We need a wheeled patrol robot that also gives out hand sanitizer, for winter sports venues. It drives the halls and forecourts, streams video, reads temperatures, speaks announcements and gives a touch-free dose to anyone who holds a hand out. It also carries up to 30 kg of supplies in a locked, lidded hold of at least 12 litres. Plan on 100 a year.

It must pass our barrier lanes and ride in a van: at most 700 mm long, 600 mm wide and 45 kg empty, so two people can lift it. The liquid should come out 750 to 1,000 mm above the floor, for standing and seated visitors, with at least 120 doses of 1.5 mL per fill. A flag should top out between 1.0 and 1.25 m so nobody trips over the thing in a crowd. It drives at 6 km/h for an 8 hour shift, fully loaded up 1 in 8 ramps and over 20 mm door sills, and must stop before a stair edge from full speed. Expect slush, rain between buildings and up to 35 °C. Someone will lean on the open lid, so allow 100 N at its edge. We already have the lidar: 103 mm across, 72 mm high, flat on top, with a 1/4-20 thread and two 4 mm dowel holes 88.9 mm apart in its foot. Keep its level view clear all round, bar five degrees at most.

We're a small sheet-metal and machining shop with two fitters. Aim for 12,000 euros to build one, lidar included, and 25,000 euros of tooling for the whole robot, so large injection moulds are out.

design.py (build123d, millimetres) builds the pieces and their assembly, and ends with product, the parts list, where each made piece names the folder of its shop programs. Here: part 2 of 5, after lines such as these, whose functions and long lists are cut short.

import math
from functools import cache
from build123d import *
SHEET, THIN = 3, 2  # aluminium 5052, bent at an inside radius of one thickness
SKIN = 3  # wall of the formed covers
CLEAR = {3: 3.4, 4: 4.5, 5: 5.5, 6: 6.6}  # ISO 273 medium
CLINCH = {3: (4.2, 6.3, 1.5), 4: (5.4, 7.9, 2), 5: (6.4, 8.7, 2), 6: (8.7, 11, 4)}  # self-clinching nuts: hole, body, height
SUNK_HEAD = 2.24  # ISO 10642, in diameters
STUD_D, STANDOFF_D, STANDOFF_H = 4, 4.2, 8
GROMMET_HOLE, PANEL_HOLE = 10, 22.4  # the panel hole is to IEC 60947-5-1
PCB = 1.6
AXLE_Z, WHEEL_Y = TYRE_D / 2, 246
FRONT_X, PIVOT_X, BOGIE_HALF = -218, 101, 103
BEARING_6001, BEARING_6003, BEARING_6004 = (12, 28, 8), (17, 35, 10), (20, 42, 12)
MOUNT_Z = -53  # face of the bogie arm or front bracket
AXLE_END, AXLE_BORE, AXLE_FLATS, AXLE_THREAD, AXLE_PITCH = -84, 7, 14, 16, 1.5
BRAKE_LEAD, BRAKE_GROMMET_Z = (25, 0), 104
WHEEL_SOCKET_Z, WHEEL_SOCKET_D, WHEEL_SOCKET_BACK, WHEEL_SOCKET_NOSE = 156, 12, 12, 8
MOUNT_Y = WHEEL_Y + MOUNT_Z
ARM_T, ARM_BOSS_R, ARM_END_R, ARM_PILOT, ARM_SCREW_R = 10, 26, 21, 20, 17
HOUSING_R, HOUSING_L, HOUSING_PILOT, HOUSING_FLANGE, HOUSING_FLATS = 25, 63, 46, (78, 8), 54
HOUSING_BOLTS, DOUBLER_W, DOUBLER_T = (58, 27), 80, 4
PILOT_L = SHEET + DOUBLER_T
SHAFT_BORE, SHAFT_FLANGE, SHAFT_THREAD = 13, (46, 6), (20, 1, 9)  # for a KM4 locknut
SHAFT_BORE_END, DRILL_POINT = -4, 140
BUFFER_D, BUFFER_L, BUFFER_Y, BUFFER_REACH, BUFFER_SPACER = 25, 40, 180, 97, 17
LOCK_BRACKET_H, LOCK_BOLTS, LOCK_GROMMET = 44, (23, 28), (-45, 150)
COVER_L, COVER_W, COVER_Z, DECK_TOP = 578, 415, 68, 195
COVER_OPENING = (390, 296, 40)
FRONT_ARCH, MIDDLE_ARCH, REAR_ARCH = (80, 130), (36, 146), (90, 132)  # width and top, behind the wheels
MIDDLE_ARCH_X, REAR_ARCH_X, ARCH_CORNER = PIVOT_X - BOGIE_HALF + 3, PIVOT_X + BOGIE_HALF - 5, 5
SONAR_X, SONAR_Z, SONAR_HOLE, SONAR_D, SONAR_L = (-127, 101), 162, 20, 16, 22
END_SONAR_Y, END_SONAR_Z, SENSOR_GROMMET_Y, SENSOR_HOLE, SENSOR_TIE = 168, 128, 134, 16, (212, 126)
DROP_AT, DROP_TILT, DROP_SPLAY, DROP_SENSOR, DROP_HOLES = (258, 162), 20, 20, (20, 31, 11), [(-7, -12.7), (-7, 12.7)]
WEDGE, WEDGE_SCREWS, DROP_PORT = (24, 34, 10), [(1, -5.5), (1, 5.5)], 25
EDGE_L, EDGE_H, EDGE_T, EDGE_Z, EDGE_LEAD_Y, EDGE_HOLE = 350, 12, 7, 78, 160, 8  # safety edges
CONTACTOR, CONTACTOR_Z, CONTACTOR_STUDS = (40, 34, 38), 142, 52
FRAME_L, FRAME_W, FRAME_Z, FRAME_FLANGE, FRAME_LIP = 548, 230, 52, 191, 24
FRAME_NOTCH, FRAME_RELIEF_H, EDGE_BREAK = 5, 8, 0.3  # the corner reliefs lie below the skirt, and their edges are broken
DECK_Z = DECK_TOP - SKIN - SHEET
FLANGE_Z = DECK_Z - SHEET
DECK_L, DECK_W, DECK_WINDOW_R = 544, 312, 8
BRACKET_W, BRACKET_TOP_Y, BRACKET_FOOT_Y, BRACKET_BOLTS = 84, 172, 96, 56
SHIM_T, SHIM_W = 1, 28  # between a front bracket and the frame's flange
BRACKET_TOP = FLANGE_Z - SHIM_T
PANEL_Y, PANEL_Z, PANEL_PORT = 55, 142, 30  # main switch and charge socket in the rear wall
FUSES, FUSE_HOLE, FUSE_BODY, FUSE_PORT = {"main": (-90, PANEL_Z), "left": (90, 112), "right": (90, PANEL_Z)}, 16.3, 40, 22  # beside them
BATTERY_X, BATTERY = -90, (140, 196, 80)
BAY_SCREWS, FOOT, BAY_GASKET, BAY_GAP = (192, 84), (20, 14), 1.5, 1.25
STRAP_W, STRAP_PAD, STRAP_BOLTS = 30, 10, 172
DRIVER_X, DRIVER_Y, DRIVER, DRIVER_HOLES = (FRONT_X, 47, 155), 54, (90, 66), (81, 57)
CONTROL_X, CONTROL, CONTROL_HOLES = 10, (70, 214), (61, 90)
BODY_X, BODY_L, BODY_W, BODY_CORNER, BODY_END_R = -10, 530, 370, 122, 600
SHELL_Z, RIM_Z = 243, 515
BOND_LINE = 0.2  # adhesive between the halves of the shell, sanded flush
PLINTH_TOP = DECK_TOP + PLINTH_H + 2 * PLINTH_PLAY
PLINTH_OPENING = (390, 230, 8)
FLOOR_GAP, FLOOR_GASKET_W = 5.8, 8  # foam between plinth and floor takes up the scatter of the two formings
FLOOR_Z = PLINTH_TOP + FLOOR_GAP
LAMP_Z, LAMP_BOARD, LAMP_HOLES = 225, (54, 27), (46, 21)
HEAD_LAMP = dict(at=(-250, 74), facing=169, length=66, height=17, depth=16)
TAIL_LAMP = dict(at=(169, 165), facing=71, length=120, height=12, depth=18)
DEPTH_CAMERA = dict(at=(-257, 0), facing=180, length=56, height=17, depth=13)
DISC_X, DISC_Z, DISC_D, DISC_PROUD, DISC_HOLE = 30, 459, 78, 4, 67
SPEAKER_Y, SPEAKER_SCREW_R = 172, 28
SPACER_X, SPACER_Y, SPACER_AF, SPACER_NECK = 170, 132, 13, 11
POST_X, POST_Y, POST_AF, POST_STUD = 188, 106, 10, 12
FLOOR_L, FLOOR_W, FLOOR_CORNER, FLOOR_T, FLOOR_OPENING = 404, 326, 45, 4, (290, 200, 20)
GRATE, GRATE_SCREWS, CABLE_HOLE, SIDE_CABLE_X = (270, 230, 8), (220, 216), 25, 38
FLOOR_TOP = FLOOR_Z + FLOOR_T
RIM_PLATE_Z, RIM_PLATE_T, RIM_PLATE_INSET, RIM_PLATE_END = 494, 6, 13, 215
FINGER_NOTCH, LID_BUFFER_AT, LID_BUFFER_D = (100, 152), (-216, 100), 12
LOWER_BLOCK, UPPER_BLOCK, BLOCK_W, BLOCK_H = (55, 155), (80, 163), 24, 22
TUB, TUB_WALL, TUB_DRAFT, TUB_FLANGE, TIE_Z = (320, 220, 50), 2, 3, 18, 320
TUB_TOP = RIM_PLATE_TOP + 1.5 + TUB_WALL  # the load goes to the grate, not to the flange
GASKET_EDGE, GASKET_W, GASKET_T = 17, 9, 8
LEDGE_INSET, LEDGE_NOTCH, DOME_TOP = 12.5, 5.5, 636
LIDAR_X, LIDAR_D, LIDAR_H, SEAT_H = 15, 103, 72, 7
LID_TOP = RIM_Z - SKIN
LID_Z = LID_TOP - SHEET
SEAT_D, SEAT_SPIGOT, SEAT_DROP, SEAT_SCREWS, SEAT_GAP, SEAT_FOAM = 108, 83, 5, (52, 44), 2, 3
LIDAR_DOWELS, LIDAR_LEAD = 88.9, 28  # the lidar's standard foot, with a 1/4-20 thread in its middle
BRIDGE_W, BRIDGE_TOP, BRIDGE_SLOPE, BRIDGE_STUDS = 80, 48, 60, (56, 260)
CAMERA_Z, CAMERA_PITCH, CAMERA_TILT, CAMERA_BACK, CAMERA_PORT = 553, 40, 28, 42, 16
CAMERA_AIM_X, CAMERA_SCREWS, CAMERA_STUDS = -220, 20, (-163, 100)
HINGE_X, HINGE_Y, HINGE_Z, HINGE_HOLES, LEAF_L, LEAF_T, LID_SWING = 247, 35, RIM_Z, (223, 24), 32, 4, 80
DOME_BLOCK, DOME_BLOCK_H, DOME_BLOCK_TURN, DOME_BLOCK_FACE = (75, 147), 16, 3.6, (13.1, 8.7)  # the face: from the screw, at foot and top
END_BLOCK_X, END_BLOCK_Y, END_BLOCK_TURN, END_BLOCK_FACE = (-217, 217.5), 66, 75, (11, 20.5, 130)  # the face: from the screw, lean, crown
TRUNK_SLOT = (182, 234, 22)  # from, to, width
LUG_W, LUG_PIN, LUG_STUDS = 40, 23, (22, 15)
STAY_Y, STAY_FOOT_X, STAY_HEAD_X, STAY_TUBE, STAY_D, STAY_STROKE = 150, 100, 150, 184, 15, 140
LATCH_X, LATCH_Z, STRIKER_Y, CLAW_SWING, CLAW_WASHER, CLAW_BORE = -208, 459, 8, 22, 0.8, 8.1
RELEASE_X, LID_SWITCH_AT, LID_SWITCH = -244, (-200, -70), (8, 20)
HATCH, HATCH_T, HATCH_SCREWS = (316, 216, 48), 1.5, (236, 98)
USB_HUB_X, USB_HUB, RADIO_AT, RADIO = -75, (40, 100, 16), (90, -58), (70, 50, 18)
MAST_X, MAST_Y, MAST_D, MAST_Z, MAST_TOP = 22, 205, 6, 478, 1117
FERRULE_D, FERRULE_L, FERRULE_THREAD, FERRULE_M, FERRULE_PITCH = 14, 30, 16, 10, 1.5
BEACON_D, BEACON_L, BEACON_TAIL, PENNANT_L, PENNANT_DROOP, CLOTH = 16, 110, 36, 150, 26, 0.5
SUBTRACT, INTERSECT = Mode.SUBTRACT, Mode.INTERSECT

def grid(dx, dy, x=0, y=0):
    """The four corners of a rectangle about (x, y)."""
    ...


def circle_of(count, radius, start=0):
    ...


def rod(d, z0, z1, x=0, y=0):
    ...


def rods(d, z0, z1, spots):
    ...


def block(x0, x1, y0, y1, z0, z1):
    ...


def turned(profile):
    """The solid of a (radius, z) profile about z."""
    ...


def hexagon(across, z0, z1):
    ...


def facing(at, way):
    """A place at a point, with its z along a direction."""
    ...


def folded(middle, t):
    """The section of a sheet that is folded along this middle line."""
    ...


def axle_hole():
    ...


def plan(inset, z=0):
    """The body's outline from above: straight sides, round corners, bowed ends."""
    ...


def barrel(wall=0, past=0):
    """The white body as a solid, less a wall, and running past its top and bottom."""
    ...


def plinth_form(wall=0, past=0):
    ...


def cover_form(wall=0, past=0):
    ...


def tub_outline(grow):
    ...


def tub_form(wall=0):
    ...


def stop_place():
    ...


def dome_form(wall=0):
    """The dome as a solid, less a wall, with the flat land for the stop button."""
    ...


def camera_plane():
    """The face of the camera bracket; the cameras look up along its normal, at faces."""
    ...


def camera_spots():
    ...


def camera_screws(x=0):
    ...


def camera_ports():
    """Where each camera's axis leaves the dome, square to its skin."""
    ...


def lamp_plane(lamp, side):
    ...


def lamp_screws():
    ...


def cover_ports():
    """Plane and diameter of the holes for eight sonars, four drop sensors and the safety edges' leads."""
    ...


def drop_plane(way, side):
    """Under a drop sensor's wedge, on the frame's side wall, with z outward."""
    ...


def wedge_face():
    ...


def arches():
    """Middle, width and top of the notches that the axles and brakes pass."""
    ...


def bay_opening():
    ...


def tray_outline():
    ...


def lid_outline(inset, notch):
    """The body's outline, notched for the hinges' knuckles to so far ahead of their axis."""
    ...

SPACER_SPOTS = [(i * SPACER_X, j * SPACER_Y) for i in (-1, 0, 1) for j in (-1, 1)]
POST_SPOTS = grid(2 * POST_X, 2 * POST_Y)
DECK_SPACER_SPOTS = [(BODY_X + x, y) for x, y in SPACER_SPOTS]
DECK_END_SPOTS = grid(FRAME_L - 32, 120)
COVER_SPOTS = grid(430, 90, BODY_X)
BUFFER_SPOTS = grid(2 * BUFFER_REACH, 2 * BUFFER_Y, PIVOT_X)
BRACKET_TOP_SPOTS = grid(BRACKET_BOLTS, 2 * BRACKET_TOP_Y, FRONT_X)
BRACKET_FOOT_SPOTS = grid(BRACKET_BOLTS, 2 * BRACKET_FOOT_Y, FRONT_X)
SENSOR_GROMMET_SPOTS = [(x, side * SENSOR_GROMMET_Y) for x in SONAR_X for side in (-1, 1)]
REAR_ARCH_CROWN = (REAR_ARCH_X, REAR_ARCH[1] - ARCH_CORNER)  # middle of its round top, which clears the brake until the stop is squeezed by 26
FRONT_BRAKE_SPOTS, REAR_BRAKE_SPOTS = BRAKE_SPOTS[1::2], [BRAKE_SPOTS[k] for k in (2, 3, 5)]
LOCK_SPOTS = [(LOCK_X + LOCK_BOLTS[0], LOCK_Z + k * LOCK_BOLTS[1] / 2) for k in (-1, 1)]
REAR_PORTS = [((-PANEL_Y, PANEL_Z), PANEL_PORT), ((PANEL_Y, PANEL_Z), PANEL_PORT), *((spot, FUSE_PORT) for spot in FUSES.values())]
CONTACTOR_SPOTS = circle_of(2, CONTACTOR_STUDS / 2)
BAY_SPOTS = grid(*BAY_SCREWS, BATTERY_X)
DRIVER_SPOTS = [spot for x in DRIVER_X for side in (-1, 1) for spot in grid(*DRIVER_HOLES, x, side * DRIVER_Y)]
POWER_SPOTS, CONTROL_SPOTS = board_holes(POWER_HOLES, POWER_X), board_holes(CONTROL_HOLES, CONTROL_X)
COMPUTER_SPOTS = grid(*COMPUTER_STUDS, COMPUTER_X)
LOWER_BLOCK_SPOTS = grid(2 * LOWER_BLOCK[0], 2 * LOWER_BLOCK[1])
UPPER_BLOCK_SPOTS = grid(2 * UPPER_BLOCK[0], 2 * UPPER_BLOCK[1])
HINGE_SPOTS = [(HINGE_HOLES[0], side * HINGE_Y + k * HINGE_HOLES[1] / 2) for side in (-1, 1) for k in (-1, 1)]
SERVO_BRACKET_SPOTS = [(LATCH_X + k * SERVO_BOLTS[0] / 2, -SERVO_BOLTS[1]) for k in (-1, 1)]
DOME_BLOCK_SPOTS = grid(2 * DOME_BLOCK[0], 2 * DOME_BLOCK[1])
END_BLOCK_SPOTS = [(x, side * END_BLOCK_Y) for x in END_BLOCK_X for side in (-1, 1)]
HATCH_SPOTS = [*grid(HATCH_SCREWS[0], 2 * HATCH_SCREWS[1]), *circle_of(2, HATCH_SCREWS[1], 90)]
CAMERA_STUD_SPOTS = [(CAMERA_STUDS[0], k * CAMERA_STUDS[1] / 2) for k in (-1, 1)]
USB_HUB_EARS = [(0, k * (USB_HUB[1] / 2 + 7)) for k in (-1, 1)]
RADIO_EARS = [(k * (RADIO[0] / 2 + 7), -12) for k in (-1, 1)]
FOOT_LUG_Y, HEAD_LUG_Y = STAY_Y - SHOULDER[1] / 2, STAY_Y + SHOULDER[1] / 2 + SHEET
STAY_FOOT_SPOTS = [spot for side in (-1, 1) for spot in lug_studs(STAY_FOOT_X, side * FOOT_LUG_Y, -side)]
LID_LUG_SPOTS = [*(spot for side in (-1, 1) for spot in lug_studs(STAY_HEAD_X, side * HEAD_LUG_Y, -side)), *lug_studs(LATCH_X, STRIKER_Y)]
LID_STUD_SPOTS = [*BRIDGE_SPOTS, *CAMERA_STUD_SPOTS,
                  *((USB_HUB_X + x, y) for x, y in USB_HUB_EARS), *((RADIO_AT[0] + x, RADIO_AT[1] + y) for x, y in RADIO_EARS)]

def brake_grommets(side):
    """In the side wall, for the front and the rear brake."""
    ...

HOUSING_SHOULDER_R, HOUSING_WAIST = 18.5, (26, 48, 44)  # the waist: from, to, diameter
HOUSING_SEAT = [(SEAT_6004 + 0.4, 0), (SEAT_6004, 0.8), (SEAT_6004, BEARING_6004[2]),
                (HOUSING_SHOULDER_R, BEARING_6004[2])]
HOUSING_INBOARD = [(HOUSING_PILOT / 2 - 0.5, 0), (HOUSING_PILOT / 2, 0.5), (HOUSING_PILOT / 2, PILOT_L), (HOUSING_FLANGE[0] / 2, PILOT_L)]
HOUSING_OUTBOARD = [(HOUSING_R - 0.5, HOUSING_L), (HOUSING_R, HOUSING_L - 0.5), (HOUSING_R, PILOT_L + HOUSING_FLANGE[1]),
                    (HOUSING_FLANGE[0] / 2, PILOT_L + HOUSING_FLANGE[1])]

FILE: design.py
def make_pivot_housing():
    """Seats for two 6004 bearings; z = 0 is flush with the inside of the frame"""
    with BuildPart() as housing:
        add(turned([*HOUSING_INBOARD, *HOUSING_OUTBOARD[::-1], *((r, HOUSING_L - z) for r, z in HOUSING_SEAT), *HOUSING_SEAT[::-1]]))
        add(make_ring(HOUSING_WAIST[2], 3 * HOUSING_R, HOUSING_WAIST[1] - HOUSING_WAIST[0], HOUSING_WAIST[0]), mode=SUBTRACT)
        Box(2 * HOUSING_FLANGE[0], HOUSING_FLATS, 3 * HOUSING_L, mode=INTERSECT)
        add(rods(CLEAR[6], PILOT_L, PILOT_L + HOUSING_FLANGE[1], grid(*HOUSING_BOLTS)), mode=SUBTRACT)
    return housing.part


def make_pivot_doubler():
    """Spreads the bogie's overhung load over the height of the frame's wall"""
    low, high = FRAME_Z + 2 * SHEET - AXLE_Z, FLANGE_Z - SHEET - 1 - AXLE_Z
    with BuildPart() as doubler:
        with BuildSketch():
            with Locations((0, (low + high) / 2)):
                RectangleRounded(DOUBLER_W, high - low, 8)
            Circle(HOUSING_PILOT / 2 + 0.2, mode=SUBTRACT)
        extrude(amount=DOUBLER_T)
        add(rods(CLEAR[6], 0, DOUBLER_T, grid(*HOUSING_BOLTS)), mode=SUBTRACT)
    return doubler.part


PIVOT_Y = FRAME_W / 2 - SHEET
ARM_Z = MOUNT_Y - ARM_T - PIVOT_Y
SHAFT_R, SHAFT_RELIEF = BEARING_6004[0] / 2, (-1, 1, 18.4)
SHAFT_INBOARD = [(SHAFT_R - 0.8, -SHAFT_THREAD[2]), (SHAFT_R, 0.8 - SHAFT_THREAD[2]), (SHAFT_R, HOUSING_L), (13, HOUSING_L),
                 (13, ARM_Z - SHAFT_FLANGE[1]), (SHAFT_FLANGE[0] / 2, ARM_Z - SHAFT_FLANGE[1])]
SHAFT_OUTBOARD = [(ARM_PILOT / 2 - 0.6, ARM_Z + 8), (ARM_PILOT / 2 - 0.02, ARM_Z + 7.4), (ARM_PILOT / 2 - 0.02, ARM_Z),
                  (SHAFT_FLANGE[0] / 2, ARM_Z)]


def make_pivot_shaft():
    """Its bore is blind, so that no spray from the wheels passes it into the frame"""
    r = SHAFT_BORE / 2
    cone = r / math.tan(math.radians(DRILL_POINT / 2))
    with BuildPart() as shaft:
        add(turned([(0, SHAFT_INBOARD[0][1]), *SHAFT_INBOARD, *SHAFT_OUTBOARD[::-1], (0, SHAFT_OUTBOARD[0][1])]))
        add(make_ring(SHAFT_RELIEF[2], 3 * SHAFT_R, SHAFT_RELIEF[1] - SHAFT_RELIEF[0], SHAFT_RELIEF[0]), mode=SUBTRACT)
        add(rod(SHAFT_BORE, SHAFT_BORE_END, SHAFT_OUTBOARD[0][1]), mode=SUBTRACT)
        add(turned([(0, SHAFT_BORE_END - cone), (r, SHAFT_BORE_END), (0, SHAFT_BORE_END)]), mode=SUBTRACT)
        add(rods(5, ARM_Z - SHAFT_FLANGE[1], ARM_Z, circle_of(4, ARM_SCREW_R, 45)), mode=SUBTRACT)
    return shaft.part


def make_locknut():
    with BuildPart() as nut:
        add(turned([(SHAFT_R, 0), (13, 0), (16, -1.5), (16, -6), (SHAFT_R, -6)]))
        with PolarLocations(16, 4):
            Box(4, 4, 14, mode=SUBTRACT)
    return nut.part


def make_stop_spacer():
    """Lowers a rubber stop, so that it catches a rearing body early"""
    return make_ring(CLEAR[5], BUFFER_D, BUFFER_SPACER)


def make_buffer():
    with BuildPart() as buffer:
        add(rod(BUFFER_D, -BUFFER_L, 0))
        fillet(buffer.edges().group_by(Axis.Z)[0], 2)
        add(rod(5, -9, 0), mode=SUBTRACT)
    return buffer.part


# Chassis

def make_frame():
    """A tray folded from one blank; the bogies run in the recesses under its side flanges"""
    x, y, floor, top = (FRAME_L - SHEET) / 2, (FRAME_W - SHEET) / 2, FRAME_Z + SHEET / 2, DECK_Z - SHEET / 2
    sides = folded([(-FRAME_FLANGE, top), (-y, top), (-y, floor), (y, floor), (y, top), (FRAME_FLANGE, top)], SHEET)
    ends = folded([(FRAME_LIP - x, top), (-x, top), (-x, floor), (x, floor), (x, top), (x - FRAME_LIP, top)], SHEET)
    r, corners = 2 * SHEET + FRAME_NOTCH, grid(FRAME_L - 4 * SHEET, FRAME_W - 4 * SHEET)
    with BuildPart() as frame:
        for section, half, dx, dy in ((Plane.YZ * sides, FRAME_L / 2, r, FRAME_W), (Plane.XZ * ends, FRAME_W / 2 - SHEET - 0.5, FRAME_L, r)):
            reliefs = [block(cx - dx, cx + dx, cy - dy, cy + dy, 0, FRAME_Z + FRAME_RELIEF_H) for cx, cy in grid(FRAME_L, FRAME_W)]
            add(extrude(section, half, both=True, mode=Mode.PRIVATE) - reliefs)
        # Floor, with a round relief at each corner
        add(Pos(0, 0, FRAME_Z) * make_pad(FRAME_L - 4 * SHEET, FRAME_W - 4 * SHEET, SHEET))
        for d, spots in ((2 * FRAME_NOTCH, corners), (STANDOFF_D, DRIVER_SPOTS + POWER_SPOTS), (CLINCH[5][0], BRACKET_FOOT_SPOTS + BAY_SPOTS)):
            add(rods(d, FRAME_Z, FRAME_Z + SHEET, spots), mode=SUBTRACT)
        with BuildSketch(Plane.XY.offset(FRAME_Z)):
            with Locations((BATTERY_X, 0)):
                add(bay_opening())
        extrude(amount=SHEET, mode=SUBTRACT)
        # Flanges; a driver reaches the boards' screws through the end lips
        covered = [spot for spot in DRIVER_SPOTS + POWER_SPOTS if abs(spot[0]) > x - FRAME_LIP]
        for d, spots in ((CLINCH[6][0], DECK_SPACER_SPOTS), (CLINCH[3][0], DECK_END_SPOTS), (SENSOR_HOLE, SENSOR_GROMMET_SPOTS),
                         (CLEAR[5], BUFFER_SPOTS + BRACKET_TOP_SPOTS), (6, covered)):
            add(rods(d, FLANGE_Z, DECK_Z, spots), mode=SUBTRACT)
        with BuildSketch(Plane.XY.offset(FLANGE_Z)):
            with Locations([(cx, side * FRAME_FLANGE) for cx in (BATTERY_X, PIVOT_X) for side in (-1, 1)]):
                RectangleRounded(140, 80, 15)
            with Locations([(FRAME_L / 2, side * FRAME_FLANGE) for side in (-1, 1)]):
                RectangleRounded(104, 112, 15)
        extrude(amount=SHEET, mode=SUBTRACT)
        # Side walls
        for side in (-1, 1):
            with BuildSketch(Plane.XZ.offset(-side * y)):
                with Locations((PIVOT_X, AXLE_Z)):
                    Circle(HOUSING_PILOT / 2 + 0.2)
                with Locations(grid(*HOUSING_BOLTS, PIVOT_X, AXLE_Z)):
                    Circle(CLINCH[6][0] / 2)
                with Locations(LOCK_SPOTS):
                    Circle(CLINCH[5][0] / 2)
                with Locations([*brake_grommets(side), LOCK_GROMMET]):
                    Circle(GROMMET_HOLE / 2)
                with Locations([(cx, WHEEL_SOCKET_Z) for cx in DRIVER_X]):
                    Circle(WHEEL_SOCKET_D / 2 + 0.15)
            extrude(amount=SHEET, both=True, mode=SUBTRACT)
            add([drop_plane(way, side) * hole for way in (-1, 1) for hole in rods(CLINCH[3][0], -SHEET, 0, WEDGE_SCREWS)], mode=SUBTRACT)
        # Rear wall
        with BuildSketch(Plane.YZ.offset(x)):
            with Locations((-PANEL_Y, PANEL_Z), (PANEL_Y, PANEL_Z)):
                Circle(PANEL_HOLE / 2)
            with Locations(*FUSES.values()):
                Circle(FUSE_HOLE / 2)
            with Locations([(cy, CONTACTOR_Z) for cy, _ in CONTACTOR_SPOTS]):
                Circle(STUD_D / 2)
        extrude(amount=SHEET, both=True, mode=SUBTRACT)
    return frame.part


def make_corner_seal():
    """Sealant over the relief and up the slit of one corner of the frame, drawn from that corner of its floor"""
    with BuildPart() as bead:
        add(block(0, 10, 0, 10, 0, 8))
        fillet(bead.edges().group_by(Axis.Z)[0], SHEET)
        with BuildSketch(Plane.XY.offset(8)):
            Polygon((0, 0), (5, 0), (0, 5), align=None)
        extrude(amount=FLANGE_Z - FRAME_Z - 2 * SHEET - 8)
    return bead.part


def make_contactor():
    with BuildPart() as contactor:
        add(make_pad(*CONTACTOR))
        fillet(contactor.edges().filter_by(Axis.Z), 4)
        add(make_pad(CONTACTOR_STUDS + 12, 14, SHEET))
        add(rods(CLEAR[4], 0, SHEET, CONTACTOR_SPOTS), mode=SUBTRACT)
    return contactor.part


def make_front_bracket():
    """A channel that seats under the frame's floor and is shimmed to its flange"""
    web, top, foot = MOUNT_Z - SHEET / 2, BRACKET_TOP - SHEET / 2 - AXLE_Z, FRAME_Z - SHEET / 2 - AXLE_Z
    top_bolts, foot_bolts = BRACKET_TOP_Y - WHEEL_Y, BRACKET_FOOT_Y - WHEEL_Y
    with BuildPart() as bracket:
        with BuildSketch(Plane.YZ):
            add(folded([(top, top_bolts - SHIM_W / 2), (top, web), (foot, web), (foot, foot_bolts - 12)], SHEET))
        extrude(amount=BRACKET_W / 2, both=True)
        with BuildSketch(Plane.XY.offset(web)):
            add(axle_hole())
            with Locations(FRONT_BRAKE_SPOTS):
                Circle(CLEAR[4] / 2)
            with Locations((0, 60)):
                RectangleRounded(50, 40, 10)
            with Locations(BRAKE_LEAD):
                Circle(AXLE_BORE / 2)
        extrude(amount=SHEET, both=True, mode=SUBTRACT)
        for y, z, d in ((top, top_bolts, CLINCH[5][0]), (foot, foot_bolts, CLEAR[5])):
            with BuildSketch(Plane.XZ.offset(-y)):
                with Locations((-BRACKET_BOLTS / 2, z), (BRACKET_BOLTS / 2, z)):
                    Circle(d / 2)
            extrude(amount=SHEET, both=True, mode=SUBTRACT)
        with BuildSketch(Plane.XZ.offset(-foot)):
            with Locations((0, (web + foot_bolts) / 2)):
                RectangleRounded(50, 66, 10)
        extrude(amount=SHEET, both=True, mode=SUBTRACT)
    return bracket.part


def make_bracket_shim():
    """The folds of frame and bracket leave a gap of 0.3 to 1.7 under the flange. It is gauged once the bracket's foot is screwed tight,
    and the nearest shim of 0.5, 0.8, 1, 1.2 or 1.5 is slid in before the top screws; the middle one is drawn"""
    with BuildPart() as shim:
        with BuildSketch():
            RectangleRounded(BRACKET_W, SHIM_W, 3)
            with Locations(circle_of(2, BRACKET_BOLTS / 2)):
                Circle(CLEAR[5] / 2, mode=SUBTRACT)
        extrude(amount=SHIM_T)
    return shim.part


def make_deck():
    """Closes the frame to a box. It is solid from side to side under the computer, and leads its heat into the frame's side walls"""
    with BuildPart() as deck:
        with BuildSketch():
            RectangleRounded(DECK_L, DECK_W, 12)
            for x, y, length, width in ((120, -51, 140, 78), (120, 51, 140, 78), (-62, 0, 56, 180),
                                        (CONTROL_X, 0, 44, 208), (-225, 0, 40, 64), (220, 0, 44, 64), *((*spot, 40, 44) for spot in grid(450, 164, -3))):
                with Locations((x, y)):
                    RectangleRounded(length, width, DECK_WINDOW_R, mode=SUBTRACT)
            for x, length, y in ((-250, 106, 122), (-66, 84, 128), (44, 80, 122), (236, 120, 122)):  # where it lies on the frame's flanges
                with Locations((x, -DECK_W / 2), (x, DECK_W / 2)):
                    RectangleRounded(length, DECK_W - 2 * y, 15, mode=SUBTRACT)
        extrude(amount=SHEET)
        for d, spots in ((CLEAR[6], DECK_SPACER_SPOTS), (CLINCH[4][0], COVER_SPOTS), (SENSOR_HOLE + 6, SENSOR_GROMMET_SPOTS),
                         (STANDOFF_D, CONTROL_SPOTS), (STUD_D, COMPUTER_SPOTS)):
            add(rods(d, 0, SHEET, spots), mode=SUBTRACT)
        with Locations([(x, y, SHEET) for x, y in DECK_END_SPOTS]):
            CounterSinkHole(CLEAR[3] / 2, SUNK_HEAD * 3 / 2, counter_sink_angle=90)
    return deck.part


def make_chassis_cover():
    with BuildPart() as cover:
        add(cover_form())
        add(cover_form(SKIN, 1), mode=SUBTRACT)
        with BuildSketch(Plane.XY.offset(DECK_TOP)):
            with Locations((BODY_X, 0)):
                RectangleRounded(*COVER_OPENING)
            with Locations(COVER_SPOTS):
                Circle(CLEAR[4] / 2)
        extrude(amount=-2 * SKIN, mode=SUBTRACT)
        with BuildSketch(Plane.XZ):
            for x, width, top in arches():
                with Locations((x, 0)):
                    RectangleRounded(width, 2 * top, ARCH_CORNER)
            with Locations(REAR_ARCH_CROWN):
                Circle(REAR_ARCH[0] / 2)
        extrude(amount=COVER_W, both=True, mode=SUBTRACT)
        add([port * rod(d, -2 * SKIN, SKIN) for port, d in cover_ports()], mode=SUBTRACT)
        with BuildSketch(Plane.YZ):
            for spot, d in REAR_PORTS:
                with Locations(spot):
                    Circle(d / 2)
        extrude(amount=COVER_L, mode=SUBTRACT)
    return cover.part


def make_battery_strap():
    x, top = BATTERY[0] / 2 + THIN / 2 + 0.6, BATTERY[2] + 0.7 * STRAP_PAD + THIN / 2
    end = STRAP_BOLTS / 2 + 8
    with BuildPart() as strap:
        with BuildSketch(Plane.XZ):
            add(folded([(-end, THIN / 2), (-x, THIN / 2), (-x, top), (x, top), (x, THIN / 2), (end, THIN / 2)], THIN))
        extrude(amount=STRAP_W / 2, both=True)
        add(rods(CLEAR[4], 0, THIN, circle_of(2, STRAP_BOLTS / 2)), mode=SUBTRACT)
    return strap.part


def make_battery_tray():
    """Comes out downward with the battery on it"""
    with BuildPart() as tray:
        extrude(tray_outline(), SHEET)
        add(rods(STUD_D, 0, SHEET, circle_of(2, STRAP_BOLTS / 2)), mode=SUBTRACT)
    return tray.part


def make_bay_gasket():
    """Between tray and frame, against splashes from the floor"""
    with BuildPart() as gasket:
        extrude(tray_outline(), BAY_GASKET)
        extrude(bay_opening(), BAY_GASKET, mode=SUBTRACT)
    return gasket.part


def make_battery_pad():
    return make_pad(BATTERY[0] - 16, STRAP_W, STRAP_PAD)


BATTERY_PORT = (50, 60)


def make_battery():
    with BuildPart() as battery:
        add(make_pad(*BATTERY))
        fillet(battery.edges(), 4)
        for side, size in ((-1, (16, 8.6)), (1, (10.6, 5.6))):  # XT60 and XT30 sockets
            with Locations((BATTERY_PORT[0], side * BATTERY_PORT[1], BATTERY[2])):
                Box(size[1], size[0], 17, mode=SUBTRACT)
                with GridLocations(0, 0.46 * size[0], 1, 2):
                    Cylinder(0.22 * size[1], 8.5, align=(Align.CENTER, Align.CENTER, Align.MAX))
    return battery.part


def make_sonar():
    """Pushed into its sleeve from outside, up to its flange."""
    with BuildPart() as sonar:
        add([rod(SONAR_D, -SONAR_L, 1), rod(SONAR_D + 3, 1, 2)])
        chamfer(sonar.edges().group_by(Axis.Z)[0], 1)
    return sonar.part


def make_drop_sensor():
    with BuildPart() as sensor:
        add(make_pad(*DROP_SENSOR))
        fillet(sensor.edges().filter_by(Axis.Z), 1.5)
        add(rods(3.2, 0, DROP_SENSOR[2], DROP_HOLES), mode=SUBTRACT)
        with Locations((DROP_SENSOR[0] / 2, 0, DROP_SENSOR[2] / 2)):
            Box(1, 20, 7, mode=SUBTRACT)  # window
    return sensor.part


def make_drop_wedge():
    """Turns a drop sensor outward, across its wheels' track; the sensor covers the wedge's own screws"""
    with BuildPart() as wedge:
        with BuildSketch():
            RectangleRounded(*WEDGE[:2], 2)
        extrude(amount=2 * WEDGE[2])
        split(bisect_by=Plane(wedge_face()), keep=Keep.BOTTOM)
        add([*rods(CLEAR[3], 0, SHEET, WEDGE_SCREWS), *rods(6.6, SHEET, 2 * WEDGE[2], WEDGE_SCREWS)], mode=SUBTRACT)
        add([wedge_face() * hole for hole in rods(4, -6, 0, DROP_HOLES)], mode=SUBTRACT)  # for M3 inserts
    return wedge.part


def make_safety_edge():
    """A rubber strip that closes a contact when a leg or post between the wheels meets the skirt"""
    with BuildPart() as edge:
        add(make_pad(EDGE_L, EDGE_H, EDGE_T))
        fillet(edge.edges().filter_by(Axis.X).group_by(Axis.Z)[-1], 5)
    return edge.part


def make_sonar_sleeve():
    with BuildPart() as sleeve:
        add(turned([(SONAR_D / 2 - 0.2, 1), (11.5, 1), (12, 0), (SONAR_HOLE / 2 + 0.3, 0), (SONAR_HOLE / 2 + 0.3, -8),
                    (9, -10), (SONAR_D / 2 - 0.2, -10)]))
    return sleeve.part


PANEL_BODY = 36


def make_panel_part(kind):
    """A part for a 22 mm panel hole: "switch", "socket" or "stop"; the panel's face is z = 0."""
    with BuildPart() as part:
        add(turned([(0, 3), (12.5, 3), (13.5, 2), (13.5, 0), (11, 0), (11, -14), (10.3, -14), (10.3, -PANEL_BODY), (0, -PANEL_BODY)]))
        if kind == "switch":
            add(rod(18, 3, 4))
        elif kind == "socket":
            add(rod(15, -9, 3), mode=SUBTRACT)
            add(rods(2, -9, 0, circle_of(3, 4)))
        else:
            add([rod(20, 3, 9), rod(40, 9, 20)])
            fillet(part.edges().group_by(Axis.Z)[-1], 7)
    return part.part


def make_fuse_holder():
    """Its slotted cap stands behind a port of the cover, and unscrews from outside with the fuse in it"""
    with BuildPart() as holder:
        add(turned([(0, 7), (8, 7), (8.5, 2.5), (10, 2.5), (10, 0), (8, 0), (8, -12), (7, -12), (7, -FUSE_BODY), (0, -FUSE_BODY)]))
        add(block(-6, 6, -0.8, 0.8, 5, 7), mode=SUBTRACT)
    return holder.part


# Body

LAMPS = [("Left head lens", HEAD_LAMP, -1), ("Right head lens", HEAD_LAMP, 1),
         ("Left tail lens", TAIL_LAMP, -1), ("Right tail lens", TAIL_LAMP, 1)]
PLINTH_WINDOWS = [*LAMPS, ("Depth camera", DEPTH_CAMERA, 1)]


def plinth_opening():
    """With a bay on each side for the speaker's and the mast's lead"""
    with BuildSketch() as opening:
        RectangleRounded(*PLINTH_OPENING)
        with Locations((SIDE_CABLE_X, 0)):
            SlotCenterToCenter(2 * SPACER_Y, CABLE_HOLE + 7, rotation=90)
    return opening.sketch


def make_plinth():
    with BuildPart() as plinth:
        add(plinth_form())
        add(plinth_form(SKIN, 1), mode=SUBTRACT)
        with BuildSketch(Plane.XY.offset(PLINTH_TOP)):
            add(plinth_opening())
            with Locations(SPACER_SPOTS):
                Circle(SPACER_NECK / 2 + 0.25)
        extrude(amount=-2 * SKIN, mode=SUBTRACT)
        for _, lamp, side in PLINTH_WINDOWS:
            with BuildSketch(lamp_plane(lamp, side)):
                SlotOverall(lamp["length"], lamp["height"])
            extrude(amount=lamp["depth"], both=True, mode=SUBTRACT)
    return plinth.part


def make_lens(lamp, side):
    """Stands in the plinth's window; its collar is bonded behind the wall and carries the lamp board."""
    back = lamp_plane(lamp, side).offset(-lamp["depth"])

    def plug(length, height, wall, corner=None):
        with BuildPart() as piece:
            with BuildSketch(back):
                RectangleRounded(length, height, corner) if corner else SlotOverall(length, height)
            extrude(amount=2 * lamp["depth"])
            add(plinth_form(wall), mode=INTERSECT)
        return piece.part

    with BuildPart() as lens:
        add(plug(lamp["length"] + 6, LAMP_BOARD[1], SKIN + 0.1, corner=2))
        add(plug(lamp["length"] - 0.6, lamp["height"] - 0.6, -1.5))
        add(plug(lamp["length"] - 8, lamp["height"] - 4, 1), mode=SUBTRACT)
        add([back * pilot for pilot in rods(1.7, 0, 7, lamp_screws())], mode=SUBTRACT)
    return lens.part


def make_left_head_lens():
    return make_lens(HEAD_LAMP, -1)


def make_right_head_lens():
    return make_lens(HEAD_LAMP, 1)


def make_left_tail_lens():
    return make_lens(TAIL_LAMP, -1)


def make_right_tail_lens():
    return make_lens(TAIL_LAMP, 1)


def depth_camera_plane():
    return lamp_plane(DEPTH_CAMERA, 1).offset(-DEPTH_CAMERA["depth"])


def make_camera_collar():
    """Bonded behind the plinth's wall like a lens's collar; the depth camera is screwed to it"""
    back, length, depth = depth_camera_plane(), DEPTH_CAMERA["length"], DEPTH_CAMERA["depth"]
    with BuildPart() as collar:
        with BuildSketch(back):
            RectangleRounded(length + 6, LAMP_BOARD[1], 2)
            SlotOverall(length, DEPTH_CAMERA["height"], mode=SUBTRACT)
        extrude(amount=depth)
        add(plinth_form(SKIN + 0.1), mode=INTERSECT)
        add([back * pilot for pilot in rods(1.7, 0, 7, lamp_screws())], mode=SUBTRACT)
    return collar.part


def make_depth_camera():
    """Sees the floor, and what lies on it, from 0.4 m ahead of the tyres onward"""
    with BuildPart() as camera:
        with BuildSketch():
            RectangleRounded(DEPTH_CAMERA["length"] + 6, LAMP_BOARD[1], 2)
        extrude(amount=-PCB)
        with BuildSketch():
            SlotOverall(DEPTH_CAMERA["length"] - 1, DEPTH_CAMERA["height"] - 1)
        extrude(amount=DEPTH_CAMERA["depth"] - 1)
        add(rods(2.4, -PCB, 0, lamp_screws()), mode=SUBTRACT)
    return camera.part


SPACER_L, POST_L = FLOOR_Z - DECK_Z - SHEET, RIM_PLATE_Z - FLOOR_TOP
POST_RELIEF, POST_THREAD, POST_DRILL, SPACER_NECK_L = (-2, 0, 4.6), 12, 16, FLOOR_GAP + SKIN + 2.5


def make_pillar(across, length):
    """Hexagon bar with an M6 stud below and an M6 hole above"""
    with BuildPart() as pillar:
        add(hexagon(across, 0, length))
        add(turned([(0, -POST_STUD), (2.3, -POST_STUD), (3, 0.7 - POST_STUD), (3, 0), (0, 0)]))
        add(make_ring(POST_RELIEF[2], 7, POST_RELIEF[1] - POST_RELIEF[0], POST_RELIEF[0]), mode=SUBTRACT)
        add([rod(6, length - POST_THREAD, length), rod(5, length - POST_DRILL, length)], mode=SUBTRACT)
    return pillar.part


def make_deck_spacer():
    """Its neck passes the plinth, so that the body floor bears on metal."""
    with BuildPart() as spacer:
        add(make_pillar(SPACER_AF, SPACER_L))
        add(make_ring(SPACER_NECK, 2 * SPACER_AF, SPACER_NECK_L, SPACER_L - SPACER_NECK_L), mode=SUBTRACT)
    return spacer.part


def make_body_post():
    return make_pillar(POST_AF, POST_L)


# Speaker, mast, latch; the last two holes also lead a socket wrench to the computer's front nuts
FLOOR_CABLE_HOLES = [(SIDE_CABLE_X, -SPACER_Y), (SIDE_CABLE_X, SPACER_Y), *((x - BODY_X, y) for x, y in COMPUTER_SPOTS[:2])]
TRUNK_HOLE = (176, 0)


def make_body_floor():
    """Six screws hold it, and with it the whole body, on the deck spacers"""
    with BuildPart() as floor:
        with BuildSketch():
            RectangleRounded(FLOOR_L, FLOOR_W, FLOOR_CORNER)
            RectangleRounded(*FLOOR_OPENING, mode=SUBTRACT)
            with Locations([(-SPACER_X / 2, side * SPACER_Y) for side in (-1, 1)]):
                SlotOverall(130, 24, mode=SUBTRACT)
        extrude(amount=FLOOR_T)
        for d, spots in ((CLEAR[6], SPACER_SPOTS + POST_SPOTS), (STUD_D, LOWER_BLOCK_SPOTS),
                         (CLINCH[4][0], grid(*GRATE_SCREWS) + STAY_FOOT_SPOTS), (CABLE_HOLE, [*FLOOR_CABLE_HOLES, TRUNK_HOLE])):
            add(rods(d, 0, FLOOR_T, spots), mode=SUBTRACT)
    return floor.part


FLOOR_GASKET = [(FLOOR_L - 2 * inset, FLOOR_W - 2 * inset, FLOOR_CORNER - inset) for inset in (0, FLOOR_GASKET_W)]


def make_floor_gasket():
    """One lies under the floor, one stands as a kerb round the cover's opening: what runs down inside the shell drains outward"""
    with BuildPart() as gasket:
        with BuildSketch():
            RectangleRounded(*FLOOR_GASKET[0])
            RectangleRounded(*FLOOR_GASKET[1], mode=SUBTRACT)
        extrude(amount=GASKET_T)
    return gasket.part


def make_floor_grate():
    """Carries the tub and its load; without it, a hand reaches the computer and the boards"""
    with BuildPart() as grate:
        with BuildSketch():
            RectangleRounded(*GRATE)
            with GridLocations(66, 96, 4, 2):
                RectangleRounded(38, 80, 12, mode=SUBTRACT)
        extrude(amount=SHEET)
        add(rods(CLEAR[4], 0, SHEET, grid(*GRATE_SCREWS)), mode=SUBTRACT)
    return grate.part

RIM_DRILLED = [(CLEAR[4], UPPER_BLOCK_SPOTS + HINGE_SPOTS + SERVO_BRACKET_SPOTS), (CLEAR[3], [(RELEASE_X, 0)]),
               (CLEAR[6], POST_SPOTS), (LID_SWITCH[0], [LID_SWITCH_AT])]


def make_rim_plate():
    """Centres the tub and carries the hinges, the latch and the top of the shell; a long driver passes it to the floor's screws"""
    tongue = [(HINGE_X - 7, HINGE_Y + 22), (RIM_PLATE_END, HINGE_Y + 47), (RIM_PLATE_END, BODY_W), (-BODY_L, BODY_W)]
    with BuildPart() as plate:
        with BuildSketch():
            add(plan(RIM_PLATE_INSET))
            Polygon(*tongue, *((x, -y) for x, y in tongue[::-1]), align=None, mode=INTERSECT)
            add(tub_outline(1), mode=SUBTRACT)
            RectangleRounded(FINGER_NOTCH[0], 2 * FINGER_NOTCH[1], 15, mode=SUBTRACT)  # fingers reach under the tub's flange
            with Locations((HINGE_X, 0)):
                RectangleRounded(100, TRUNK_SLOT[2] + 4, 12, mode=SUBTRACT)
            with Locations([(STAY_HEAD_X + 2, side * HEAD_LUG_Y) for side in (-1, 1)]):
                RectangleRounded(LUG_W + 16, 60, 6, mode=SUBTRACT)
            with Locations((LATCH_X, STRIKER_Y - 1.5)):
                RectangleRounded(LUG_W + 18, 47, 4, mode=SUBTRACT)
            with Locations((LATCH_X, 62)):
                RectangleRounded(56, 44, 12, mode=SUBTRACT)
            with Locations((-115, -138), (-115, 138)):
                SlotOverall(84, 26, mode=SUBTRACT)
            with Locations([(-BODY_L / 2, side * BODY_W / 2) for side in (-1, 1)]):  # beyond the front posts
                RectangleRounded(168, 134, 12, mode=SUBTRACT)
        extrude(amount=RIM_PLATE_T)
        for d, spots in (*RIM_DRILLED, (9, SPACER_SPOTS + STAY_FOOT_SPOTS)):
            add(rods(d, 0, RIM_PLATE_T, spots), mode=SUBTRACT)
    return plate.part


def make_tub():
    """Lifts out by hand when the lid is open"""
    with BuildPart() as tub:
        add(tub_form())
        with BuildSketch(Plane.XY.offset(TUB_TOP - TUB_WALL)):
            add(tub_outline(TUB_FLANGE))
        extrude(amount=TUB_WALL)
        add(tub_form(TUB_WALL), mode=SUBTRACT)
    return tub.part


def make_lid_gasket():
    """Soft urethane foam, 7 kPa when squeezed from 8 to 5.5, which the latch can draw down"""
    with BuildPart() as gasket:
        with BuildSketch():
            add(tub_outline(GASKET_EDGE))
            add(tub_outline(GASKET_EDGE - GASKET_W), mode=SUBTRACT)
        extrude(amount=GASKET_T)
    return gasket.part


def make_shell_half(hole_x):
    """The half toward +y. A bulging shell can't be formed whole, so two halves are bonded, and the joint filled and painted over"""
    with BuildPart() as half:
        add(barrel())
        add(barrel(SKIN, 1), mode=SUBTRACT)
        add(block(-BODY_L, BODY_L, BOND_LINE / 2, BODY_W, 0, 2 * RIM_Z), mode=INTERSECT)
        with BuildSketch(Plane.XZ):
            with Locations((hole_x, DISC_Z)):
                Circle(DISC_HOLE / 2)
        extrude(amount=-BODY_W, mode=SUBTRACT)
    return half.part


def make_left_shell():
    return make_shell_half(-DISC_X)


def make_right_shell():
    return make_shell_half(MAST_X)


def make_seam_strip():
    """Bonded behind the joint of the two halves, from the plinth up to the lid"""
    with BuildPart() as strip:
        add(block(0, BODY_L, -16, 16, SHELL_Z + 3, LID_Z - 1))
        add(barrel(SKIN + 0.1, 1), mode=INTERSECT)
        add(barrel(2 * SKIN + 0.1, 1), mode=SUBTRACT)
    return strip.part


def make_lower_block():
    with BuildPart() as foot:
        add(block(-BLOCK_W / 2, BLOCK_W / 2, LOWER_BLOCK[1] - 8, BODY_W, FLOOR_TOP, FLOOR_TOP + BLOCK_H))
        add(block(3 - BLOCK_W / 2, BLOCK_W / 2 - 3, 0, BODY_W / 2 - 10, FLOOR_TOP + 3, RIM_Z), mode=SUBTRACT)
        add(barrel(SKIN + 0.1, 1), mode=INTERSECT)
        add(rod(CLEAR[4], FLOOR_TOP, FLOOR_TOP + 3, 0, LOWER_BLOCK[1]), mode=SUBTRACT)
    return foot.part


def make_upper_block():
    with BuildPart() as lug:
        add(block(-BLOCK_W / 2, BLOCK_W / 2, UPPER_BLOCK[1] - 7, BODY_W, RIM_PLATE_Z - BLOCK_H, RIM_PLATE_Z))
        add(block(3 - BLOCK_W / 2, BLOCK_W / 2 - 3, 0, BODY_W / 2 - 10, 0, RIM_PLATE_Z - 8), mode=SUBTRACT)
        add(barrel(SKIN + 0.1, 1), mode=INTERSECT)
        add(rod(5, RIM_PLATE_Z - 8, RIM_PLATE_Z, 0, UPPER_BLOCK[1]), mode=SUBTRACT)
    return lug.part


def disc_plane(x=0):
    """On the body's middle plane behind a side disc, with z toward +y and y up."""
    return Plane((x, 0, DISC_Z), x_dir=(-1, 0, 0), z_dir=(0, 1, 0))


def side_disc():
    """A round-edged disc that follows the shell, on a hollow spigot; z runs outward from the body's middle plane."""
    face = BODY_W / 2 + DISC_PROUD
    with BuildPart() as disc:
        add(rod(DISC_D, SPEAKER_Y, face))
        fillet(disc.edges().group_by(Axis.Z)[-1], 3)
        add(disc_plane().to_local_coords(barrel(-0.1)), mode=SUBTRACT)
        add(rod(DISC_HOLE - 0.6, SPEAKER_Y, face - 3))
        chamfer(disc.edges().group_by(Axis.Z)[0], 0.6)
        add(rod(46, SPEAKER_Y, face - 2.5), mode=SUBTRACT)
    return disc.part


def make_speaker_grille():
    with BuildPart() as grille:
        add(side_disc())
        holes = [spot for ring in (1, 2, 3) for spot in circle_of(6 * ring, 6.5 * ring)]
        add(rods(1.8, SPEAKER_Y, BODY_W, [(0, 0), *holes]), mode=SUBTRACT)  # sound holes
        add(rods(2.3, SPEAKER_Y, SPEAKER_Y + 10, circle_of(4, SPEAKER_SCREW_R, 45)), mode=SUBTRACT)
    return grille.part


def make_speaker():
    with BuildPart() as speaker:
        add(turned([(0, -7), (8, -7), (22, 0), (32, 0), (32, -2), (23.5, -2), (15, -11), (15, -22), (0, -22)]))
        add(rods(3.2, -2, 0, circle_of(4, SPEAKER_SCREW_R, 45)), mode=SUBTRACT)
    return speaker.part


# Mast

MAST_SOCKET_TOP, MAST_SOCKET_DEPTH = MAST_Z - DISC_Z, 26


def make_mast_foot():
    """The far side's disc, with a socket for an M10 insert and a way for the lamp's wires"""
    with BuildPart() as foot:
        add(side_disc())
        with BuildSketch(Plane.XZ.offset(-MAST_SOCKET_TOP)):
            with Locations((0, MAST_Y)):
                Circle(11)
                Rectangle(22, MAST_Y - BODY_W / 2 - DISC_PROUD + 1, align=(Align.CENTER, Align.MAX))
        extrude(amount=2 * MAST_SOCKET_TOP)
        socket = facing((0, MAST_SOCKET_TOP, MAST_Y), (0, -1, 0))
        add([socket * rod(FERRULE_M + 1, 0, FERRULE_THREAD), socket * rod(FERRULE_M + 0.4, 0, MAST_SOCKET_DEPTH)], mode=SUBTRACT)
        add(rod(12, SPEAKER_Y, MAST_Y + 6, 0, MAST_SOCKET_TOP - MAST_SOCKET_DEPTH), mode=SUBTRACT)
    return foot.part


FERRULE_RELIEF, FERRULE_BORE, FERRULE_FLOOR = (-3, 0, 8), 3.5, 5
FERRULE_OUTSIDE = [(FERRULE_M / 2 - 1, -FERRULE_THREAD), (FERRULE_M / 2, 1 - FERRULE_THREAD), (FERRULE_M / 2, 0), (FERRULE_D / 2, 0)]
FERRULE_TOP = [(FERRULE_D / 2 - 2, FERRULE_L), (FERRULE_D / 2, FERRULE_L - 6)]
MAST_L = MAST_TOP - BEACON_L - MAST_Z - FERRULE_FLOOR


def make_mast_ferrule():
    """Its steel stud bears 20 N m, twice what the whip does."""
    with BuildPart() as ferrule:
        add(turned([(0, -FERRULE_THREAD), *FERRULE_OUTSIDE, *FERRULE_TOP[::-1], (0, FERRULE_L)]))
        add(make_ring(FERRULE_RELIEF[2], FERRULE_M + 1, FERRULE_RELIEF[1] - FERRULE_RELIEF[0], FERRULE_RELIEF[0]), mode=SUBTRACT)
        add([rod(FERRULE_BORE, -FERRULE_THREAD, FERRULE_L), rod(MAST_D + 0.1, FERRULE_FLOOR, FERRULE_L)], mode=SUBTRACT)
    return ferrule.part


def make_mast():
    """A glass-fibre whip, which bends out of the way of a knock."""
    return make_ring(MAST_D - 2, MAST_D, MAST_L)


def make_beacon():
    """The glowing sleeve at the mast's tip, closed on top against rain, with a groove for the pennant."""
    with BuildPart() as beacon:
        add(turned([(0, -BEACON_TAIL), (4.5, -BEACON_TAIL), (4.5, -12), (BEACON_D / 2, 0), (BEACON_D / 2, BEACON_L), (0, BEACON_L)]))
        fillet(beacon.edges().group_by(Axis.Z)[-1], 2)
        add([rod(MAST_D + 0.2, -BEACON_TAIL, 0), rod(5, 0, BEACON_L - 4)], mode=SUBTRACT)
        add(block(4, BEACON_D, -CLOTH / 2 - 0.1, CLOTH / 2 + 0.1, 0, BEACON_L), mode=SUBTRACT)
    return beacon.part


def make_led_stick():
    with BuildPart() as stick:
        add(rod(MAST_D - 2.1, -10, BEACON_L - 8))
    return stick.part


def make_pennant():
    with BuildPart() as pennant:
        with BuildSketch():
            Polygon((0, 0), (5, 0), (PENNANT_L + 5, BEACON_L - PENNANT_DROOP), (5, BEACON_L - 2), (0, BEACON_L - 2), align=None)
        extrude(amount=CLOTH)
    return pennant.part


# Lid

def make_dome():
    with BuildPart() as dome:
        add(dome_form())
        split(bisect_by=Plane.XY.offset(LID_TOP + 1))
        with BuildSketch(Plane.XY.offset(LID_TOP)):
            add(lid_outline(LEDGE_INSET, LEDGE_NOTCH))
            with Locations((RELEASE_X, 0)):
                Circle(CLEAR[4] / 2, mode=SUBTRACT)
        extrude(amount=SKIN)
        add(dome_form(SKIN), mode=SUBTRACT)
        add(rod(SEAT_SPIGOT + 1, DOME_TOP - 2 * SKIN, DOME_TOP + 1, LIDAR_X), mode=SUBTRACT)
        add(stop_place() * rod(PANEL_HOLE, -3 * SKIN, 1), mode=SUBTRACT)
        add([port * rod(CAMERA_PORT, -2 * SKIN, 1) for port in camera_ports()], mode=SUBTRACT)
    return dome.part


def make_dome_block(face=DOME_BLOCK_FACE):
    """Bonded inside the dome, with an insert for a screw from under the lid frame"""
    with BuildPart() as foot:
        with BuildSketch(Plane.YZ):
            Polygon((-6, 0), (face[0], 0), (face[1], DOME_BLOCK_H), (5, DOME_BLOCK_H), (-6, 10), align=None)
        extrude(amount=10, both=True)
        add(rod(5, 0, 9), mode=SUBTRACT)
    return foot.part


def make_end_block():
    """Beside the hinges and the latch, so that the dome keeps the flat frame from bowing between them"""
    middle, lean, crown = END_BLOCK_FACE
    with BuildPart() as foot:
        add(make_dome_block((middle + 4, middle)))
        with Locations(Pos(0, middle, DOME_BLOCK_H / 2) * Rot(lean, 0, 0) * Pos(0, -crown, 0)):
            Sphere(crown, mode=INTERSECT)
    return foot.part


def make_lid_frame(release=4):
    """The dome is screwed to it; behind the hatch, a hand reaches stop button, lidar and cameras"""
    with BuildPart() as frame:
        with BuildSketch():
            add(lid_outline(LEDGE_INSET + 1.5, LEDGE_NOTCH + 2))
            for x, y, length, width in ((50, 51, 164, 74), (54, -36, 172, 44), (1, -51, 66, 74), (-66, 0, 44, 92), (-126, 0, 52, 140)):
                with Locations((x, y)):
                    RectangleRounded(length, width, 8, mode=SUBTRACT)
            with Locations((sum(TRUNK_SLOT[:2]) / 2, 0)):
                SlotOverall(TRUNK_SLOT[1] - TRUNK_SLOT[0], TRUNK_SLOT[2], mode=SUBTRACT)
        extrude(amount=SHEET)
        for d, spots in ((STUD_D, LID_STUD_SPOTS + LID_LUG_SPOTS), (CLEAR[4], HINGE_SPOTS + DOME_BLOCK_SPOTS + END_BLOCK_SPOTS),
                         (CLINCH[3][0], HATCH_SPOTS), (release, [(RELEASE_X, 0)])):
            add(rods(d, 0, SHEET, spots), mode=SUBTRACT)
    return frame.part


def make_lid_hatch():
    with BuildPart() as hatch:
        with BuildSketch():
            RectangleRounded(*HATCH)
        extrude(amount=HATCH_T)
        add(rods(CLEAR[3], 0, HATCH_T, HATCH_SPOTS), mode=SUBTRACT)
    return hatch.part


def make_lidar_bridge():
    """Takes the weight of lidar and dispenser down to the lid frame"""
    rise = DOME_TOP - SEAT_DROP - LID_TOP - THIN
    knee, end = BRIDGE_TOP + rise / math.tan(math.radians(BRIDGE_SLOPE)), BRIDGE_STUDS[1] / 2 + 9
    low, high = THIN / 2, rise + THIN / 2
    with BuildPart() as bridge:
        with BuildSketch(Plane.YZ):
            add(folded([(-end, low), (-knee, low), (-BRIDGE_TOP, high), (BRIDGE_TOP, high), (knee, low), (end, low)], THIN))
        extrude(amount=BRIDGE_W / 2, both=True)
        for side in (-1, 1):
            with BuildSketch(Plane(Pos(0, side * (knee + BRIDGE_TOP) / 2, (low + high) / 2) * Rot(-side * BRIDGE_SLOPE, 0, 0))):
                SlotOverall(84, 36, rotation=90)
            extrude(amount=THIN, both=True, mode=SUBTRACT)
        add(rods(CLEAR[4], 0, THIN, grid(*BRIDGE_STUDS)), mode=SUBTRACT)
        add(rods(CLEAR[4], rise, rise + THIN, grid(*SEAT_SCREWS)), mode=SUBTRACT)
        add(rods(LIDAR_LEAD_HOLE, rise, rise + THIN, [(0, 0), (LIDAR_LEAD, 0)]), mode=SUBTRACT)
    return bridge.part


SEAT_UNDERSIDE = [(SEAT_SPIGOT / 2 - 0.5, -SEAT_DROP), (SEAT_SPIGOT / 2, 0.5 - SEAT_DROP), (SEAT_SPIGOT / 2, SEAT_GAP), (SEAT_D / 2, SEAT_GAP)]
LIDAR_SCREW_HOLE, LIDAR_LEAD_HOLE = 6.8, 18
SEAT_RIM = [(LIDAR_D / 2, SEAT_H), (SEAT_D / 2, SEAT_H - 3)]


def make_lidar_seat():
    with BuildPart() as seat:
        add(turned([(0, -SEAT_DROP), *SEAT_UNDERSIDE, *SEAT_RIM[::-1], (0, SEAT_H)]))
        for d, spots in ((LIDAR_SCREW_HOLE, [(0, 0)]), (LIDAR_LEAD_HOLE, [(LIDAR_LEAD, 0)]), (4, grid(*SEAT_SCREWS)),
                         (4, circle_of(2, LIDAR_DOWELS / 2, 90))):
            add(rods(d, -SEAT_DROP, SEAT_H, spots), mode=SUBTRACT)
    return seat.part


def make_seat_gasket():
    """Keeps rain and drips out of the dome, and takes up the height of the bridge"""
    return make_ring(SEAT_SPIGOT + 3, SEAT_D - 1, SEAT_FOAM)


LIDAR_CAP = 16


def make_lidar():
    """Base and window."""
    r = LIDAR_D / 2
    with BuildPart() as lidar:
        add(turned([(0, 0), (r, 0), (r, 15), (r - 3, 17), (r - 3, LIDAR_H - LIDAR_CAP), (0, LIDAR_H - LIDAR_CAP)]))
        add([rod(6.35, 0, 9), *rods(4.05, 0, 6, circle_of(2, LIDAR_DOWELS / 2, 90))], mode=SUBTRACT)
        add(Pos(LIDAR_LEAD, 0, 0) * make_ring(8, 12, 9), mode=SUBTRACT)  # M12 socket
    return lidar.part


def make_lidar_cap():
    with BuildPart() as cap:
        add(rod(LIDAR_D, -LIDAR_CAP, 0))
        chamfer(cap.edges().filter_by(GeomType.CIRCLE), 1.5)
    return cap.part


def make_camera_bracket():
    face = camera_plane()
    top = face.from_local_coords((0, 17, -THIN / 2))
    knee = top - face.y_dir * ((top.Z - LID_TOP - THIN / 2) / face.y_dir.Z)
    with BuildPart() as bracket:
        with BuildSketch(Plane.XZ):
            add(folded([(CAMERA_STUDS[0] + 8, knee.Z), (knee.X, knee.Z), (top.X, top.Z)], THIN))
        extrude(amount=CAMERA_PITCH + 18, both=True)
        add(rods(CLEAR[4], LID_TOP, LID_TOP + THIN, CAMERA_STUD_SPOTS), mode=SUBTRACT)
        for x, y in camera_spots():
            add([face * hole for hole in (rod(17, -THIN, 0, x, y), *rods(CLEAR[3], -THIN, 0, camera_screws(x)))], mode=SUBTRACT)
    return bracket.part


def make_camera(lens):
    with BuildPart() as camera:
        with BuildSketch():
            RectangleRounded(27, 27, 3)
        extrude(amount=18)
        add([rod(12, 18, 25), rod(lens, 25, 33)])  # M12 x 0.5 lens
        add(rod(lens - 4, 32, 33), mode=SUBTRACT)
        add(rods(3, 0, 6, camera_screws()), mode=SUBTRACT)
    return camera.part


def make_window(port=CAMERA_PORT):
    with BuildPart() as window:
        add(rod(port - 0.1, -2.3, -0.3))
    return window.part


def make_usb_hub():
    with BuildPart() as hub:
        add(make_pad(*USB_HUB))
        add(make_pad(16, USB_HUB[1] + 28, THIN))
        add(rods(CLEAR[4], 0, THIN, USB_HUB_EARS), mode=SUBTRACT)
        with Locations([(x, y, USB_HUB[2] / 2) for x, y in USB_HUB_PORTS[:-1]]):
            Box(24, 12.6, 5.2, mode=SUBTRACT)  # USB-A
        with Locations((*USB_HUB_PORTS[-1], USB_HUB[2] / 2)):
            Box(14, 9, 3.4, mode=SUBTRACT)  # USB-C
    return hub.part


USB_HUB_PORTS = [*((-USB_HUB[0] / 2, -x) for x, _ in camera_spots()), (USB_HUB[0] / 2, -38), (USB_HUB[0] / 2, 0)]


def make_radio():
    """Modem with four stub aerials and a satellite patch, under the plastic dome"""
    with BuildPart() as radio:
        add(make_pad(*RADIO))
        with Locations((0, RADIO_EARS[0][1])):
            add(make_pad(RADIO[0] + 28, 16, THIN))
        add(make_pad(25, 25, RADIO[2] + 5))
        add(rods(8, RADIO[2], RADIO[2] + 36, grid(RADIO[0] - 14, RADIO[1] - 14)))
        add(rods(CLEAR[4], 0, THIN, RADIO_EARS), mode=SUBTRACT)
    return radio.part
